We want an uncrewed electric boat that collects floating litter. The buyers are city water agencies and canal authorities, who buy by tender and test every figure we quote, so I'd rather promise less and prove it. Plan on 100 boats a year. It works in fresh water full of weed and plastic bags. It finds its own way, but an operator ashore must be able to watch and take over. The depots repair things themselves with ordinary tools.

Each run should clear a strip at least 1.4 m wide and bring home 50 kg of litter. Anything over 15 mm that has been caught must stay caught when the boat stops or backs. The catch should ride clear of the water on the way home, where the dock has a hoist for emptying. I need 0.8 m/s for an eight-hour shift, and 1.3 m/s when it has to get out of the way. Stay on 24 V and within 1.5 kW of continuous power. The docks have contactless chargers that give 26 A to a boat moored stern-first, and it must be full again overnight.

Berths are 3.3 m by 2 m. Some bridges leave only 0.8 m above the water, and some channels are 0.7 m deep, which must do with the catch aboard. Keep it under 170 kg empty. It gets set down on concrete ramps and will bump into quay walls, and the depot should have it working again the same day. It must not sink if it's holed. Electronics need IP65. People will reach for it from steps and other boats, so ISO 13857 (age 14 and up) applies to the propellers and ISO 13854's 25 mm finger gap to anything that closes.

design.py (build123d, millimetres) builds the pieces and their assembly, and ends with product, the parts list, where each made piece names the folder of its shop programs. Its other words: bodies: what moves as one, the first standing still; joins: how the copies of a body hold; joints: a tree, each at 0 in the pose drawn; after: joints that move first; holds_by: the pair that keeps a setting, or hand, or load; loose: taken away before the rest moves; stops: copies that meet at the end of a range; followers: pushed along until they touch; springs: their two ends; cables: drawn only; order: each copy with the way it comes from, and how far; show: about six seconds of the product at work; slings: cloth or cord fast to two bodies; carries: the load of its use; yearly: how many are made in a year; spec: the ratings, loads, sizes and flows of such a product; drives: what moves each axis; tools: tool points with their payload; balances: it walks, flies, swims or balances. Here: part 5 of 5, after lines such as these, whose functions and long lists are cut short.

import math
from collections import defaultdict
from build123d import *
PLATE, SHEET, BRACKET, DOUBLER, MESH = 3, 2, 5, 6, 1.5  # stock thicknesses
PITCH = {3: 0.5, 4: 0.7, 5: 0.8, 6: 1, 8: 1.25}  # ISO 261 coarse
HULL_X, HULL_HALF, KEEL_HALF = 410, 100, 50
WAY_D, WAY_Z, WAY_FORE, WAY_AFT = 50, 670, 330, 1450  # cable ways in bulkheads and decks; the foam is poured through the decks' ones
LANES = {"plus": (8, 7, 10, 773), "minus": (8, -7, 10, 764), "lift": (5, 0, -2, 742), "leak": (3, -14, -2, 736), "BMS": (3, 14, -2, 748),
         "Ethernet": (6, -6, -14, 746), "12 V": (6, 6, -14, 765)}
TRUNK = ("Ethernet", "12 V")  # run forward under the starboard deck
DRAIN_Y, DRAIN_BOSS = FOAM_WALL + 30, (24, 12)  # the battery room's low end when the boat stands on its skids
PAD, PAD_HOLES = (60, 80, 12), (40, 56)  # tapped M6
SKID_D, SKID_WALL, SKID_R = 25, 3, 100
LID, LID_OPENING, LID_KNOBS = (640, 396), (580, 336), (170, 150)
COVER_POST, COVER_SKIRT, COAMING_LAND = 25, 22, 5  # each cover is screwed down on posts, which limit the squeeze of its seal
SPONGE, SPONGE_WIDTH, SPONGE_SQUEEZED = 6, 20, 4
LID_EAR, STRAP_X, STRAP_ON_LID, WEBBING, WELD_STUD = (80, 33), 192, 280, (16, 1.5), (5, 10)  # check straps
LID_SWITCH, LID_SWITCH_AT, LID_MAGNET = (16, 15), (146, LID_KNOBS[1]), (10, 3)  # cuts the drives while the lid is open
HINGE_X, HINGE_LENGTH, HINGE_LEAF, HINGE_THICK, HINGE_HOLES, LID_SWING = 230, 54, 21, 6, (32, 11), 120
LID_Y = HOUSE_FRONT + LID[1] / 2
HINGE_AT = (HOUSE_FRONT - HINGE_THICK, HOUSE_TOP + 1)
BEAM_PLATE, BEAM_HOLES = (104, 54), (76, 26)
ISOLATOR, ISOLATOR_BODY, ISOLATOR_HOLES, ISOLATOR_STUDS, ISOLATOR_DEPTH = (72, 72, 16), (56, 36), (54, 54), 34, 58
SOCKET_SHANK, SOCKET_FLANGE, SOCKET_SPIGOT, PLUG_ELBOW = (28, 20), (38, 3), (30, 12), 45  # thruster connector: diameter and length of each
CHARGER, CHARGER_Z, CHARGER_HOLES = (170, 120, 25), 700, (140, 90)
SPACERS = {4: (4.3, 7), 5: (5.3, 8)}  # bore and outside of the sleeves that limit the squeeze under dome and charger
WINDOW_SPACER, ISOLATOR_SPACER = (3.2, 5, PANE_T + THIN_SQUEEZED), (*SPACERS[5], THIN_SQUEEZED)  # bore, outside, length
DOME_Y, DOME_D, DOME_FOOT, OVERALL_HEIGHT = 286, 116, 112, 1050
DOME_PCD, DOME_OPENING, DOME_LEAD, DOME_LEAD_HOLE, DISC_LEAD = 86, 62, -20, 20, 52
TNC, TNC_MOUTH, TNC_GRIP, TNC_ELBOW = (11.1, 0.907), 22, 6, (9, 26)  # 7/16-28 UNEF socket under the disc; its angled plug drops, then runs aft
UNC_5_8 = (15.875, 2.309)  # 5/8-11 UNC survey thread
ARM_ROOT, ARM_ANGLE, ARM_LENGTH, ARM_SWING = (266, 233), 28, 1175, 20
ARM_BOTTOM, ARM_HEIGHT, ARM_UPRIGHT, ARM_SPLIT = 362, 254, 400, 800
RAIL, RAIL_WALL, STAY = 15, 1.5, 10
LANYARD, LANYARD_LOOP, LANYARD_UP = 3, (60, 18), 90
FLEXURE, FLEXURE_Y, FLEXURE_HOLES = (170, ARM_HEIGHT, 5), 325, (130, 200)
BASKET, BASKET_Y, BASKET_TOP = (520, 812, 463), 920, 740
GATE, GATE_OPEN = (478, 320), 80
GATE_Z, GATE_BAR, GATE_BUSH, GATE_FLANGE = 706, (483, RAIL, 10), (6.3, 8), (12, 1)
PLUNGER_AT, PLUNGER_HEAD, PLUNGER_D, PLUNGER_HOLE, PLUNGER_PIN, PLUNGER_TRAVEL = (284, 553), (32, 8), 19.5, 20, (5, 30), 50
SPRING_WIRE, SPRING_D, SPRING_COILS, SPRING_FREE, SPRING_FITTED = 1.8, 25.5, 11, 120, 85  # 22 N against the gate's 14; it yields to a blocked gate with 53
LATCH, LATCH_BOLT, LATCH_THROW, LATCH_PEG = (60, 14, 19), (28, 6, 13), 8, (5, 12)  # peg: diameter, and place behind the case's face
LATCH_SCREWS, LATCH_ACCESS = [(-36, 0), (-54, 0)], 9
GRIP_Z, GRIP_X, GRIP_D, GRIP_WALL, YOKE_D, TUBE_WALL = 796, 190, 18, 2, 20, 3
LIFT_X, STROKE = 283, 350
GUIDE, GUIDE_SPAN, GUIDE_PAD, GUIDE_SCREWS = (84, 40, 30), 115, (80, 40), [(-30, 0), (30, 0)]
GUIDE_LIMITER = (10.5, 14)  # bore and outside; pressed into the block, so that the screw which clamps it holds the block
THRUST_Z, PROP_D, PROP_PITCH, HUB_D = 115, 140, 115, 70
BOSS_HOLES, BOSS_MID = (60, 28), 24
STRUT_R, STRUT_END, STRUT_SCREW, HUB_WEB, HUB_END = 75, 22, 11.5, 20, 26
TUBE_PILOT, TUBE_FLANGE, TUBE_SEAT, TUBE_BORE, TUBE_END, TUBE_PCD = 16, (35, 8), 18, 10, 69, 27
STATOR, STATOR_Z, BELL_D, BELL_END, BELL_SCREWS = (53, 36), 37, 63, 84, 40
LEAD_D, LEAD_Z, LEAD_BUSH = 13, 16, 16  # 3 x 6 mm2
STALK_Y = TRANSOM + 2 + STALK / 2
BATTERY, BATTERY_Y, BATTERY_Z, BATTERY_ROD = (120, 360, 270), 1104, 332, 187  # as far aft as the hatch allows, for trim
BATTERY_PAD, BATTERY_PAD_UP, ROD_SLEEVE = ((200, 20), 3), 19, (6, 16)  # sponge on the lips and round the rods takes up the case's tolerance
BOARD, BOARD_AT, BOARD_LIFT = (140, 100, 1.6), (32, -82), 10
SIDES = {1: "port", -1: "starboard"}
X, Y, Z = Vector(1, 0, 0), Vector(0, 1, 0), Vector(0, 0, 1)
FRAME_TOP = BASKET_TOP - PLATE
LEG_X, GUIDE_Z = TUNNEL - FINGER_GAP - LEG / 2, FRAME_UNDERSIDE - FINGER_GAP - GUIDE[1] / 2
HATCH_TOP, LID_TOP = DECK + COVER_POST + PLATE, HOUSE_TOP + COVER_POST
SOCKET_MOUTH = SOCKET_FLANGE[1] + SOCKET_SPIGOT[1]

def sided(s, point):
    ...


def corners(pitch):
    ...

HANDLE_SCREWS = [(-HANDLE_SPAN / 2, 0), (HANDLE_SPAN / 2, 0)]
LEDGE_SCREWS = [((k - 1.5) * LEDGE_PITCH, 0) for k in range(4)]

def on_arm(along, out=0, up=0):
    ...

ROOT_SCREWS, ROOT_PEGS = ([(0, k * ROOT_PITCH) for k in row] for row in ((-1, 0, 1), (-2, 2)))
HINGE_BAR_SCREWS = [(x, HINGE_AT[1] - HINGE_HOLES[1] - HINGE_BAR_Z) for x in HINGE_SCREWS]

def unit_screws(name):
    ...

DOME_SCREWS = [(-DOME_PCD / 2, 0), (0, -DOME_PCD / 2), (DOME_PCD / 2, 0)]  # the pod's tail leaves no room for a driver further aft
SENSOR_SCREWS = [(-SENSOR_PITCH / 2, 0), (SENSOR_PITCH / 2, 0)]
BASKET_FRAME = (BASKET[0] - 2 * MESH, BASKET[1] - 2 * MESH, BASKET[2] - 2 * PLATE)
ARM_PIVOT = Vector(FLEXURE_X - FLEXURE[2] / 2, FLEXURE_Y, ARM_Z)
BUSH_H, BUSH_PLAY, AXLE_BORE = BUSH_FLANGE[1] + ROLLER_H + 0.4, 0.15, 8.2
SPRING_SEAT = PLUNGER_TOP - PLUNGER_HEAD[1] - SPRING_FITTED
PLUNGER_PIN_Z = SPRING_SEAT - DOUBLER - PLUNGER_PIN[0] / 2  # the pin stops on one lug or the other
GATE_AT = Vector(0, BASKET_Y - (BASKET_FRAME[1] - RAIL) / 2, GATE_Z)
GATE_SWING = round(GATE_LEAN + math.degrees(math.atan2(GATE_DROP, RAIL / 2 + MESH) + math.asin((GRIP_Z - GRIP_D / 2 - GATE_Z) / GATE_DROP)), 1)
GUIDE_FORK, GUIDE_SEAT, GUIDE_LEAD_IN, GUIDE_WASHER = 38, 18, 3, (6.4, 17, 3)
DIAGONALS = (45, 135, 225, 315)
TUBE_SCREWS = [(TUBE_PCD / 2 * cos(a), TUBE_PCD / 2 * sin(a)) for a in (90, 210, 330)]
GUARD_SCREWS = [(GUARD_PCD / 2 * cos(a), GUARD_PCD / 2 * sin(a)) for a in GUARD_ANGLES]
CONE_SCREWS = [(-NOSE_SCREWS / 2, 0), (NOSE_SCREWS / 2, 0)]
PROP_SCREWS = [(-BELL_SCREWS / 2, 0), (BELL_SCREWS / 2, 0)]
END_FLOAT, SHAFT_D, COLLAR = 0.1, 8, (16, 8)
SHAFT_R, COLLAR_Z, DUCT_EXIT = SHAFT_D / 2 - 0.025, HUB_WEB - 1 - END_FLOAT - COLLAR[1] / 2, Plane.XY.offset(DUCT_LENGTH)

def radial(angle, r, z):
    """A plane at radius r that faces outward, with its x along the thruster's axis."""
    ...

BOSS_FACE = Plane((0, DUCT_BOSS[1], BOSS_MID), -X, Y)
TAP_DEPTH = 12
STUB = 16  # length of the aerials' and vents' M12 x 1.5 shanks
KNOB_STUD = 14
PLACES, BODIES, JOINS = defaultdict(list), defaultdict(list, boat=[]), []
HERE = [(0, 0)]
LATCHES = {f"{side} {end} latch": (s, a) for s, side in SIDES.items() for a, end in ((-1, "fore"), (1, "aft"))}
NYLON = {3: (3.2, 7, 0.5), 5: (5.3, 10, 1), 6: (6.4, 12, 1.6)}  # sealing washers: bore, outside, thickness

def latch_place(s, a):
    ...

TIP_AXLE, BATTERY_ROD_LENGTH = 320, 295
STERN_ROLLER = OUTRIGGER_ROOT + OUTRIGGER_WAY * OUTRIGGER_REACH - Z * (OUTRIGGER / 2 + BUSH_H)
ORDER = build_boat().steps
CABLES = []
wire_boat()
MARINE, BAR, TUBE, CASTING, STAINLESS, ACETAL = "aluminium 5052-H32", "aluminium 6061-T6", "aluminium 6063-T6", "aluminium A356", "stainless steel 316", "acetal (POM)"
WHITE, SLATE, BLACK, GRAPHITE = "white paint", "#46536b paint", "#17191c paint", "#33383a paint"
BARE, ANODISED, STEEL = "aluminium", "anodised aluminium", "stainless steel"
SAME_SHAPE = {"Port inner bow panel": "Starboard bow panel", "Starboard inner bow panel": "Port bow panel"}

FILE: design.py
MADE = {
    (MARINE, BLACK): ["Bottom plate", "Tunnel panel", "Port inner bow panel", "Starboard inner bow panel", "Bridge ledge", "Foot lug", "Plunger lug", "Arm cover", "Stalk rail",
        "Fore skid web", "Middle skid web", "Aft skid web", "Keel doubler", "Beam plate", "Stalk foot", "Port arm bracket", "Starboard arm bracket", "Port root plate", "Starboard root plate"],
    (MARINE, BARE): ["Bulkhead", "Foam wall", "Sensor shelf", "Battery tray", "Battery bearer", "Foot frame", "Battery bar", "Hatch bar", "Handle backing",
        "Charger backing", "Dome backing", "Electronics tray"],
    (MARINE, WHITE): ["Transom", "Side panel", "Port bow panel", "Starboard bow panel", "Hatch", "Housing tub", "Housing front", "Housing back", "Housing hood",
        "Mooring eye", "Lid coaming", "Lid", "Pod spine", "Pod tail", "Port pod cheek", "Starboard pod cheek"],
    (MARINE, SLATE): ["Deck", "Hatch coaming", "Bridge floor", "Bridge top", "Port bridge bow", "Starboard bridge bow", "Pod foot", "Belly panel"],
    (BAR, BLACK): ["Root pad", "Mount pad", "Guide pad", "Stay pad", "Beam pad", "Foot pad", "Stern beam", "Stalk", "Post neck"],
    (BAR, BARE): ["Drain boss", "Hinge bar", "Bridge doubler", "Bow beam", "Stalk sleeve", "Root core", "Tip core"],
    (TUBE, BARE): ["Skid"],
    ("foam", "black foam"): ["Hatch seal", "Lid seal", "Belly gasket", "Dome gasket", "Charger gasket", "Battery pad", "Window gasket", "Isolator gasket"],
    ("FR4", "green plastic"): ["Control board"],
    ("rubber EPDM", "black rubber"): ["Antenna gasket", "Stem buffer"],
    ("PC", "clear"): ["Nose pane"],
    ("PC", "black plastic"): ["Side pane"],
    ("ASA", "light grey plastic"): ["Sensor cradle"],
    (BAR, ANODISED): ["Bearing tube", "Lift rail", "Lift crossbar", "Lift leg", "Basket rail", "Basket crossbar", "Basket upright", "Gate post", "Gate bar", "Yoke post", "Yoke", "Grip"],
    (CASTING, BLACK): ["Strut hub", "Port propeller", "Starboard propeller", "Duct"],
    (ACETAL, "black plastic"): ["Nose cone", "Guide block", "Plunger", "Post sleeve", "Flexure"],
    (STAINLESS, STEEL): ["Weed guard", "Exit guard", "Clevis pin", "Head pin", "Gate pin", "Crank pin", "Gate crank", "Roller bush"],
    ("stainless steel 304", STEEL): ["Plunger spring"],
    (MARINE, ANODISED): ["Head lug", "Basket floor", "Basket wall", "Basket sill", "Basket gate", "Hanger"],
    (BAR, GRAPHITE): ["Inner rail", "Lower inner rail", "Outer rail", "Roller bar", "Arm upright", "Splice upright", "Outrigger"],
    (MARINE, GRAPHITE): ["Root mesh", "Middle mesh", "Outer mesh", "Outrigger plate"],
    (ACETAL, "dark grey plastic"): ["Roller"],
}
STANDARDS = {"Cap screw": "ISO4762", "Button screw": "ISO7380", "Sunk screw": "ISO10642", "Bolt": "ISO4017", "Nut": "ISO4032", "Lock nut": "ISO10511", "Washer": "ISO7089", "Clinch nut": "CLINCH"}


def tapped(d, points, start, end, pitch=None, plane=Plane.XY):
    return [{"male": False, "d": d, "pitch": pitch or PITCH[d], "from": list(plane.from_local_coords((x, y, start))), "to": list(plane.from_local_coords((x, y, end)))} for x, y in points]


def spigot(*thread):
    return [{**hole, "male": True} for hole in tapped(*thread)]


def shank(d, pitch, length):
    return [{"male": True, "d": d, "pitch": pitch, "from": [0, 0, 0], "to": [0, 0, -length]}]


def bought(name, grams, material, finish, threads=()):
    return {"bought": name, "grams": grams, "material": material, "finish": finish, **({"threads": threads} if threads else {})}


def stainless(name):
    return {"bought": name, "material": STAINLESS, "finish": STEEL}


def cased(piece, name, grams, finish):
    return {piece: bought(name, grams, BAR, finish, tapped(4, unit_screws(piece), 0, 10))}


MOTOR = "flooded brushless motor 6354, 24 V 1 kW, 110 rpm/V, potted"
ACTUATOR = "submersible linear actuator 24 V 3 A, 1000 N, 350 stroke, forked rod, IP68, vented through its lead, self-locking screw, Hall encoder and limit switches"
DOME = "pan-tilt dome camera 1080p, 12 V 6 W, IP66"
HINGE = "torque hinge 54 x 42, 3.5 N m"
SLAM_LATCH = "slam latch 60 x 14, sprung bolt with 8 throw and a hold-back detent, 500 N"
BOUGHT = {
    **{name: stainless(f"{STANDARDS[kind]} {size}") for name in PLACES for kind, _, size in [name.rpartition(" ")] if kind in STANDARDS},
    "Stator": bought(MOTOR, 380, "electrical steel M270-35A", "copper"),
    "Rotor": bought(MOTOR, 300, STAINLESS, STEEL, tapped(4, PROP_SCREWS, BELL_END, BELL_END - 7.9)),
    "Shaft bearing": bought("flanged polymer plain bearing 8 x 10 x 10, for use under water", 1, "PPS-GF40", "grey plastic"),
    "Sleeve bearing": bought("polymer plain bearing 8 x 10 x 10, for use under water", 1, "PPS-GF40", "grey plastic"),
    "Thrust seat": bought("grooved silicon carbide thrust washer 9 x 18 x 3 for wet-rotor pumps", 2, "ceramic", "dark grey plastic"),
    "Thrust runner": bought("lapped silicon carbide thrust washer 8 x 17 x 3 for wet-rotor pumps", 2, "ceramic", "dark grey plastic"),
    "Shaft collar": bought("shaft collar DIN 705 A8", 9, STAINLESS, STEEL, [{"male": False, "d": 4, "pitch": 0.7, "from": [0, COLLAR[0] / 2, 0], "to": [0, SHAFT_D / 2, 0]}]),
    "Actuator case": bought(ACTUATOR, 1150, BAR, ANODISED),
    "Actuator rod": bought(ACTUATOR, 400, STAINLESS, STEEL),
    "Latch case": bought(SLAM_LATCH, 20, "PA6-GF30", "black plastic", tapped(4, LATCH_SCREWS, 0, 10)),
    "Latch bolt": bought(SLAM_LATCH, 17, STAINLESS, STEEL),
    "Battery": bought("lithium iron phosphate battery 24 V 80 Ah with BMS protection, charge gauge and thermistor on CAN, 80 A fuse and keyed, shrouded plug poles", 17000, "ABS", "#1d3f73 plastic"),
    **cased("Vision computer", "fanless vision computer 12 V 30 W", 1500, "black paint"),
    **cased("Router", "5G router 12 V 6 W", 300, "dark grey paint"),
    **cased("Inertial unit", "inertial measurement unit 5 V 0.5 W", 60, "orange paint"),
    **cased("Converter", "DC converter 24 V to 12 V 10 A", 280, BARE),
    **cased("Fuse block", "fuse block 24 V 150 A with minus bar, fuses 80 A, 40 A, 10 A and 3 A", 260, "black plastic"),
    **cased("Drive fuse block", "fuse block 24 V 100 A, fuses 40 A, 40 A and 10 A", 130, "black plastic"),
    **cased("Contactor", "contactor 100 A, coil 24 V 4 W", 340, "light grey plastic"),
    **cased("Speed controller", "sensorless brushless speed controller 24 V 50 A, reversible", 200, "blue paint"),
    **cased("Remote receiver", "2.4 GHz remote control receiver 5 V 0.5 W", 30, "black plastic"),
    **cased("Sensor hub", "Ethernet switch with CAN gateway and fused outputs 12 V 3 W", 420, "dark grey paint"),
    **cased("RTK receiver", "RTK GNSS receiver 12 V 2 W", 150, BARE),
    "Radar": bought("77 GHz radar sensor 12 V 2.5 W", 70, "PBT-GF30", "light grey plastic", tapped(3, SENSOR_SCREWS, 0, 7)),
    "Litter camera": bought("fisheye camera 1280 x 960, 187 degrees, 12 V 2 W, IP67", 45, BAR, "black paint", tapped(3, SENSOR_SCREWS, 0, 7)),
    "Dome camera": bought(DOME, 520, BAR, "white paint", tapped(4, DOME_SCREWS, 0, 10)),
    "Camera bubble": bought(DOME, 20, "PC", "clear"),
    "Disc antenna": bought("GNSS survey antenna 150 mm", 380, "ASA", "white plastic",
                           tapped(UNC_5_8[0], HERE, 0, 20, UNC_5_8[1]) + spigot(TNC[0], [(0, DISC_LEAD)], TNC_MOUTH, TNC_MOUTH + TNC_GRIP + 2, TNC[1])),
    "Antenna plug": bought("right-angle TNC plug, IP67", 20, "brass C360", STEEL, tapped(TNC[0], HERE, TNC_GRIP, 0, TNC[1])),
    "Puck antenna": bought("4G and 5G puck antenna, IP67", 180, "ASA", "black plastic", shank(12, 1.5, STUB)),
    "Aerial": bought("2.4 GHz stub antenna, IP67", 50, "ASA", "white plastic", shank(12, 1.5, STUB)),
    "Vent": bought("membrane vent M12 x 1.5, IP67", 8, "PA6", "black plastic", shank(12, 1.5, STUB)),
    "Stop button": bought("latching emergency stop button 22 mm, 24 V 3 A, IP67", 60, "PA6", "red plastic", shank(22, 1.5, 16)),
    "Lid switch": bought("magnetic reed door switch M12 x 1.5, normally open, 24 V 0.5 A, IP67", 12, "PA6", "black plastic", shank(12, 1.5, STUB)),
    "Isolator": bought("flange-mounted battery isolator switch 48 V 150 A with two M8 studs, IP67", 220, "PA6-GF30", "black plastic", tapped(5, corners(ISOLATOR_HOLES), 0, 13)),
    "Thruster socket": bought("keyed 3-pole panel socket 50 A with flange seal, IP68", 40, "PA6", "black plastic",
                              shank(SOCKET_SHANK[0], 1.5, SOCKET_SHANK[1]) + spigot(SOCKET_SPIGOT[0], HERE, SOCKET_FLANGE[1], SOCKET_MOUTH, 1.5)),
    "Thruster plug": bought("keyed 3-pole angled plug 50 A with coupling ring and screw terminals, IP68", 75, "PA6", "black plastic",
                            tapped(SOCKET_SPIGOT[0], HERE, SOCKET_FLANGE[1] + 2, SOCKET_MOUTH, 1.5)),
    "Socket nut": bought("panel nut M28 x 1.5", 3, "PA6", "black plastic", tapped(SOCKET_SHANK[0], HERE, 0, 6, 1.5)),
    "Charging receiver": bought("wireless charging receiver, output 28.8 V 26 A, IP67", 1100, "ASA", "light grey plastic", tapped(5, corners(CHARGER_HOLES), 0, 13)),
    "Handle": bought("oval bow handle 120, M6", 100, TUBE, ANODISED, tapped(6, HANDLE_SCREWS, 0, 14)),
    "Hinge lid leaf": bought(HINGE, 35, STAINLESS, "black paint"),
    "Hinge fixed leaf": bought(HINGE, 45, STAINLESS, "black paint"),
    "Knob": bought("knurled knob 30 with stainless stud M6 x 14 and sealing face", 14, "PA6-GF30", "black plastic", shank(6, 1, KNOB_STUD)),
    **{f"{where} cable seal": bought(f"split cable entry seal for {leads} leads and a {WAY_D} hole, IP67", 26, "rubber EPDM", "black rubber")
       for where, leads in (("Port", len(LANES) - len(TRUNK)), ("Starboard", len(LANES)), ("Bow", len(TRUNK)))},
    "Blank seal": bought(f"blanking seal for a {WAY_D} hole, IP67", 28, "rubber EPDM", "black rubber"),
    "Bow foam": bought("two-part polyurethane resin for closed-cell buoyancy foam, bow charge", 530, "resin", "yellow foam"),  # cures to rigid foam of 35 g a litre
    "Middle foam": bought("two-part polyurethane resin for closed-cell buoyancy foam, middle charge", 780, "resin", "yellow foam"),
    "Stern foam": bought("two-part polyurethane resin for closed-cell buoyancy foam, stern charge", 930, "resin", "yellow foam"),
    "Leak probe": bought("water leak sensor 5 V, self-adhesive", 15, "ABS", "blue plastic"),
    "Skid plug": bought(f"rubber plug for tube {SKID_D} x {SKID_WALL}", 6, "rubber EPDM", "light grey rubber"),
    "Tube plug": bought(f"rubber plug for tube {YOKE_D} x {TUBE_WALL}", 4, "rubber EPDM", "light grey rubber"),
    "Lens grommet": bought("sealing grommet, bore 16.4, for a 22 hole in 2 mm", 1, "rubber EPDM", "black rubber"),
    "Check strap": bought("lid check strap, polyester webbing 16 with two eyelets", 12, "webbing", "black fabric"),
    "Arm stay": bought("check strap, polyester webbing 16 with two stainless eyelets", 6, "webbing", "black fabric"),
    "Lanyard": bought(f"polyester cord {LANYARD} mm, 2 kN", 1, "webbing", "grey fabric"),
    "Cable clip": bought("self-adhesive cable clip 24 x 24", 2, "PA6", "black plastic"),
    "Lead bush": bought(f"rubber cable bush {LEAD_D} x {LEAD_BUSH} x {DOUBLER}", 1, "rubber EPDM", "black rubber"),
    "Rod sleeve": bought(f"closed-cell sponge tube {ROD_SLEEVE[0]} x {ROD_SLEEVE[1]}, {BATTERY[2]} long", 4, "foam", "black foam"),
    "Anode": bought("magnesium anode 70 x 35 x 15", 60, BAR, BARE),
    "Drain plug": bought("drain plug M12 x 1.5 with bonded seal", 22, STAINLESS, STEEL, shank(12, 1.5, PLATE + DRAIN_BOSS[1])),
    "Antenna bolt": bought("hexagon bolt 5/8-11 UNC x 3/4", 65, STAINLESS, STEEL, shank(*UNC_5_8, 19)),
    "Panel nut": bought("panel nut M22 x 1.5", 2, "PA6", "black plastic", tapped(22, HERE, 0, 5, 1.5)),
    "Weld stud": bought("capacitor-discharge weld stud ISO 13918 PT M5 x 10", 0.6, MARINE, BARE, spigot(WELD_STUD[0], HERE, 0, WELD_STUD[1])),
    "Flange screw": bought("flanged button head screw ISO 7380-2 M6 x 20", 6, STAINLESS, STEEL, shank(6, 1, 20)),
    **{f"Break screw M5x{length}": bought(f"plastic socket head screw M5 x {length}, breaking load 1.6 kN", 1, "PPS-GF40", "grey plastic", shank(5, PITCH[5], length)) for length in (16, 40)},
    **{f"Spacer M{d}": bought(f"spacer sleeve {bore} x {outside} x {SPONGE_SQUEEZED}", 1, STAINLESS, STEEL) for d, (bore, outside) in SPACERS.items()},
    **{name: bought("spacer sleeve {} x {} x {}".format(*size), 0.4, STAINLESS, STEEL) for name, size in (("Window spacer", WINDOW_SPACER), ("Isolator spacer", ISOLATOR_SPACER))},
    "Guide limiter": bought(f"knurled compression limiter {GUIDE_LIMITER[0]} x {GUIDE_LIMITER[1]} x {GUIDE_SEAT}", 10, STAINLESS, STEEL),
    "Flexure limiter": bought(f"compression limiter for M6, {FLEXURE[2]} long", 1, STAINLESS, STEEL),
    "Guide washer": bought("thick washer DIN 7349 M6", 5, STAINLESS, STEEL),
    "Thick washer": bought("thick washer DIN 7349 M8", 9, STAINLESS, STEEL),
    "Gate bush": bought(f"flanged acetal bush {GATE_BUSH[0]} x {GATE_BUSH[1]} x {RAIL + GATE_FLANGE[1]}", 0.5, ACETAL, "black plastic"),
    "Cross pin": bought("coiled spring pin ISO 8750 2 x 10", 0.2, "stainless spring steel 301", STEEL),
    "Plunger pin": bought("coiled spring pin ISO 8750 5 x 30", 3, "stainless spring steel 301", STEEL),
    "Wide washer": bought("wide washer ISO 7093 M8", 6, STAINLESS, STEEL),
    "Gland M12": {"bought": "GLAND M12"}, "Insert M3": {"bought": "INSERT M3x6"}, "Lid magnet": {"bought": f"MAGNET {LID_MAGNET[0]}x{LID_MAGNET[1]}"},
    **{f"Sealing washer M{d}": {"bought": f"NYLON M{d}", "finish": "black plastic"} for d in NYLON},
    "Thin nut M12": stainless("ISO4035 M12x1.5"), "Belly spacer": stainless(f"STANDOFF M5x{SHEET + SPONGE_SQUEEZED}"),
    "Cover post": stainless(f"STANDOFF M6x{COVER_POST}"), "Board standoff": stainless(f"STANDOFF M3x{BOARD_LIFT}"), "Stud": stainless("STUD M5x12"),
    "Tip axle": stainless(f"ROD M8x{TIP_AXLE}"), "Battery rod": stainless(f"ROD M6x{BATTERY_ROD_LENGTH}"),
    "Set screw": stainless("ISO4026 M4x5"), "E-clip": stainless("DIN6799 8"),
}
THREADS = {"Mount pad": tapped(6, corners(PAD_HOLES), PAD[2], 0), "Beam pad": tapped(8, corners(BEAM_HOLES), PAD[2], 0), "Root pad": tapped(5, ROOT_SCREWS + ROOT_PEGS, PAD[2], 0),
           "Guide pad": tapped(6, GUIDE_SCREWS, PAD[2], 0), "Stay pad": tapped(5, HERE, PAD[2], 0),
           "Bridge doubler": tapped(8, LEDGE_SCREWS, PAD[2], 0), "Hinge bar": tapped(4, HINGE_BAR_SCREWS, PAD[2], 0),
           "Drain boss": tapped(12, HERE, DRAIN_BOSS[1], 0, 1.5), "Bearing tube": tapped(3, TUBE_SCREWS, HUB_END, HUB_END + TUBE_FLANGE[1]),
           "Duct": tapped(5, corners(BOSS_HOLES), 0, -TAP_DEPTH, plane=BOSS_FACE) + tapped(3, GUARD_SCREWS, 0, TAP_DEPTH) + tapped(3, GUARD_SCREWS, 0, -TAP_DEPTH, plane=DUCT_EXIT),
           "Strut hub": tapped(4, CONE_SCREWS, 0, TAP_DEPTH) + [tapped(4, HERE, 0, -TAP_DEPTH, plane=radial(angle, STRUT_R, STRUT_SCREW))[0] for angle in DIAGONALS]}
KNOB_OUT = 360 * (KNOB_STUD + 1) / PITCH[6]


def side_joints(s):
    side, n = SIDES[s], list(SIDES).index(s) + 1
    hinge = lambda name, on, point, axis, **more: {"name": f"{side} {name}", "type": "hinge", "on": on, "moves": f"{side} {name}", "at": list(sided(s, point)), "axis": list(axis), **more}
    return [hinge("propeller", "boat", (HULL_X, STALK_Y - BOSS_MID + (HUB_WEB + TUBE_END) / 2, THRUST_Z), Y),
            hinge("arm", "boat", ARM_PIVOT, Z * -s, range=[0, ARM_SWING], flexes=f"Flexure-{n}"),
            hinge("tip roller", f"{side} arm", on_arm(ARM_LENGTH, 0, ARM_HEIGHT / 2 + RAIL + BUSH_H / 2), Z),
            hinge("stern roller", "boat", STERN_ROLLER + Z * (BUSH_H / 2), Z),
            hinge("lid knob", "boat", (LID_KNOBS[0], LID_Y + LID_KNOBS[1], LID_TOP), Z, type="screw", pitch=PITCH[6], range=[0, KNOB_OUT], comes_out=True)]


product = {
    "name": "Autonomous litter-skimming catamaran",
    "yearly": 100,
    "pieces": {**{name: {"folder": SAME_SHAPE.get(name, name).lower().replace(" ", "_"), "material": material, "finish": finish, **({"threads": THREADS[name]} if name in THREADS else {})}
                  for (material, finish), names in MADE.items() for name in names}, **BOUGHT},
    "bodies": BODIES,  # each flexure is listed with its arm, though its heel is bolted to the boat
    # Screws and rods in tapped holes get medium thread locker, which also seals them; it is not listed as a join
    # Flush studs, posts and clinch nuts are clinched, with flush heads that aren't drawn, and inserts are heat-set: all are listed as pressed
    "joins": JOINS,
    # Hatches, their knobs, the stop button and the isolator are worked by hand but stand in the boat's body
    "joints": [*side_joints(1), *side_joints(-1),
               {"name": "lift", "type": "slide", "on": "boat", "moves": "lift", "at": [LIFT_X, BASKET_Y, GUIDE_Z], "axis": [0, 0, 1], "range": [0, STROKE]},
               {"name": "basket", "type": "slide", "on": "lift", "moves": "basket", "at": [0, BASKET_Y, FRAME_TOP], "axis": [0, 0, 1], "range": [0, 2 * BASKET[2]], "loose": True,
                "after": dict.fromkeys(LATCHES, LATCH_THROW)},  # unlatched, it only lies on the rails
               *[{"name": name, "type": "slide", "on": "lift", "moves": name, "at": list((latch_place(s, a) * Pos(-LATCH_PEG[1], 0, LATCH[2] / 2)).position), "axis": [0, -a, 0],
                  "range": [0, LATCH_THROW]} for name, (s, a) in LATCHES.items()],
               {"name": "plunger", "type": "slide", "on": "boat", "moves": "plunger", "at": [*PLUNGER_AT, PLUNGER_PIN_Z], "axis": [0, 0, -1], "range": [0, PLUNGER_TRAVEL]},
               {"name": "gate", "type": "hinge", "on": "basket", "moves": "gate", "at": list(GATE_AT + X * (BASKET_FRAME[0] - RAIL) / 2), "axis": [1, 0, 0], "range": [-GATE_OPEN, GATE_SWING - GATE_OPEN]},
               {"name": "lid", "type": "hinge", "on": "boat", "moves": "lid", "at": [HINGE_X, *HINGE_AT], "axis": [1, 0, 0], "range": [0, LID_SWING],
                "after": {"port lid knob": KNOB_OUT, "starboard lid knob": KNOB_OUT}, "holds_by": ["Hinge fixed leaf-1", "Hinge lid leaf-1"]}],
    # The actuators' limit switches end the lift's stroke just short of their own end stops
    "stops": [{"joint": "lift", "at": 0, "between": ["Actuator case-1", "Actuator rod-1"]}, {"joint": "lift", "at": STROKE, "between": ["Actuator case-1", "Actuator rod-1"]},
              {"joint": "lid", "at": 0, "between": ["Lid-1", "Cover post-1"]},
              {"joint": "basket", "at": 0, "between": ["Hanger-1", "Lift rail-1"]},
              *[{"joint": name, "at": end, "between": [f"Latch bolt-{n}", f"Latch case-{n}"]} for n, name in enumerate(LATCHES, 1) for end in (0, LATCH_THROW)],
              *[{"joint": "plunger", "at": end, "between": ["Plunger pin-1", f"Plunger lug-{n}"]} for n, end in enumerate((0, PLUNGER_TRAVEL), 1)],
              {"joint": "gate", "at": -GATE_OPEN, "between": ["Basket gate-1", "Basket sill-1"]}, {"joint": "gate", "at": GATE_SWING - GATE_OPEN, "between": ["Basket gate-1", "Grip-1"]},
              *[{"joint": f"{side} arm", "at": 0, "between": [f"Stem buffer-{n}", f"{side.title()} inner bow panel-1"]} for n, side in enumerate(SIDES.values(), 1)]],
    "followers": [{"joint": "gate", "between": ["Gate crank-1", "Plunger-1"], "toward": -1}],
    "springs": [{"copy": "Plunger spring-1", "from": ["plunger", [*PLUNGER_AT, SPRING_SEAT + SPRING_FITTED]], "to": ["boat", [*PLUNGER_AT, SPRING_SEAT]]}],
    # The stays end the arms' inward swing, with 26 MPa in the flexures; the check straps end the lid's.
    "slings": [[f"Check strap-{n}", "boat", "lid"] for n in (1, 2)] + [[f"Arm stay-{n}", "boat", f"{side} arm"] for n, side in enumerate(SIDES.values(), 1)],
    "drives": [{"joint": "port propeller", "by": ["Stator-1", "Rotor-1"], "rated": 2.4, "peak": 3, "speed": 14400},
               {"joint": "starboard propeller", "by": ["Stator-2", "Rotor-2"], "rated": 2.4, "peak": 3, "speed": 14400},
               {"joint": "lift", "by": ["Actuator case-1", "Actuator rod-1"], "rated": 2000, "peak": 2000, "speed": 12, "brake": True}],  # both actuators, 1000 N each, kept level by their Hall pulses; the brake is their self-locking screws
    "tools": [{"on": "Basket floor-2", "at": [0, BASKET_Y, BASKET_TOP - BASKET[2] + MESH], "payload_kg": 50}],
    "carries": [{"on": ["Basket floor-1", "Basket floor-2", "Basket floor-3"], "newtons": 490}],
    "balances": True,  # it floats just over 500 deep, about a degree bow down; ashore it rests on its skids, 7 degrees bow down
    # Rails: 24 V, 80 A: two packs in parallel, 16 mm2 leads, plus through the isolator to the fuse block, minus to its bar; the charging receiver feeds it on 6 mm2 through 40 A.
    #   24 V drive, 76 A peak: 16 mm2 from the 80 A fuse through the contactor to the drive fuse block; from there 40 A and 6 mm2 to each speed controller (35 A peak),
    #   and 10 A and 1.3 mm2 to the board's lift bridges (2 x 3 A), each with its return to the bar.
    #   24 V logic, 3 A fuse: fuse block to the board, which makes 5 V, 0.5 A for its chips, the Hall encoders, leak probes and remote receiver.
    #   12 V, 10 A: converter to computer, router and, under the starboard deck, the sensor hub.
    # A lead of several cores, such as a supply with its return, is drawn as one cable
    # Thrusters: board PWM to a speed controller each, 3 x 6 mm2 by a plug on the stern down the stalk; no encoder.
    # Actuators: a current-sensing bridge and a Hall input each, on a five-core lead. They rise 50 to shut the gate before the boat stops or backs.
    # Batteries: each management board reports charge, current and temperature on the board's CAN bus.
    # Stop button and lid switch: in series with the contactor's coil and the board's coil switch, so either cuts thrusters and lift. Leak probes and remote receiver: board inputs.
    # Computer: CAN to the board, USB to the inertial unit, Ethernet to router and hub. Hub: three radars, both cameras, RTK receiver. Antennas: coax to their receivers.
    "cables": CABLES,
    "order": ORDER,
    "show": [{"move": {"port propeller": 1440, "starboard propeller": -1440}, "seconds": 1.5, "steady": True},
             {"move": {"port propeller": 2520, "starboard propeller": -2160, "port arm": 14, "port tip roller": -540, "port stern roller": -360}, "seconds": 1},
             {"move": {"port propeller": 3240, "starboard propeller": -3240, "port arm": 0, "starboard arm": 14, "starboard tip roller": 540, "starboard stern roller": 360}, "seconds": 1},
             {"move": {"port propeller": 3420, "starboard propeller": -3420, "starboard arm": 0, "lift": 50}, "seconds": 0.8},
             {"move": {"port propeller": 3960, "starboard propeller": -3960, "lift": STROKE}, "seconds": 1.5},
             {"move": {"port propeller": 5040, "starboard propeller": -5040, "lift": 0}, "seconds": 1.5}],
    "spec": {"size": [1750, 2850, OVERALL_HEIGHT], "grams": 140000, "volts": 24, "watts": 1500, "ip": 65, "run_hours": 8,
             "work": [{"drive": "lift", "by": "motor", "out": "lift", "travel": STROKE, "newtons": 490, "rated": 2000}]},
}
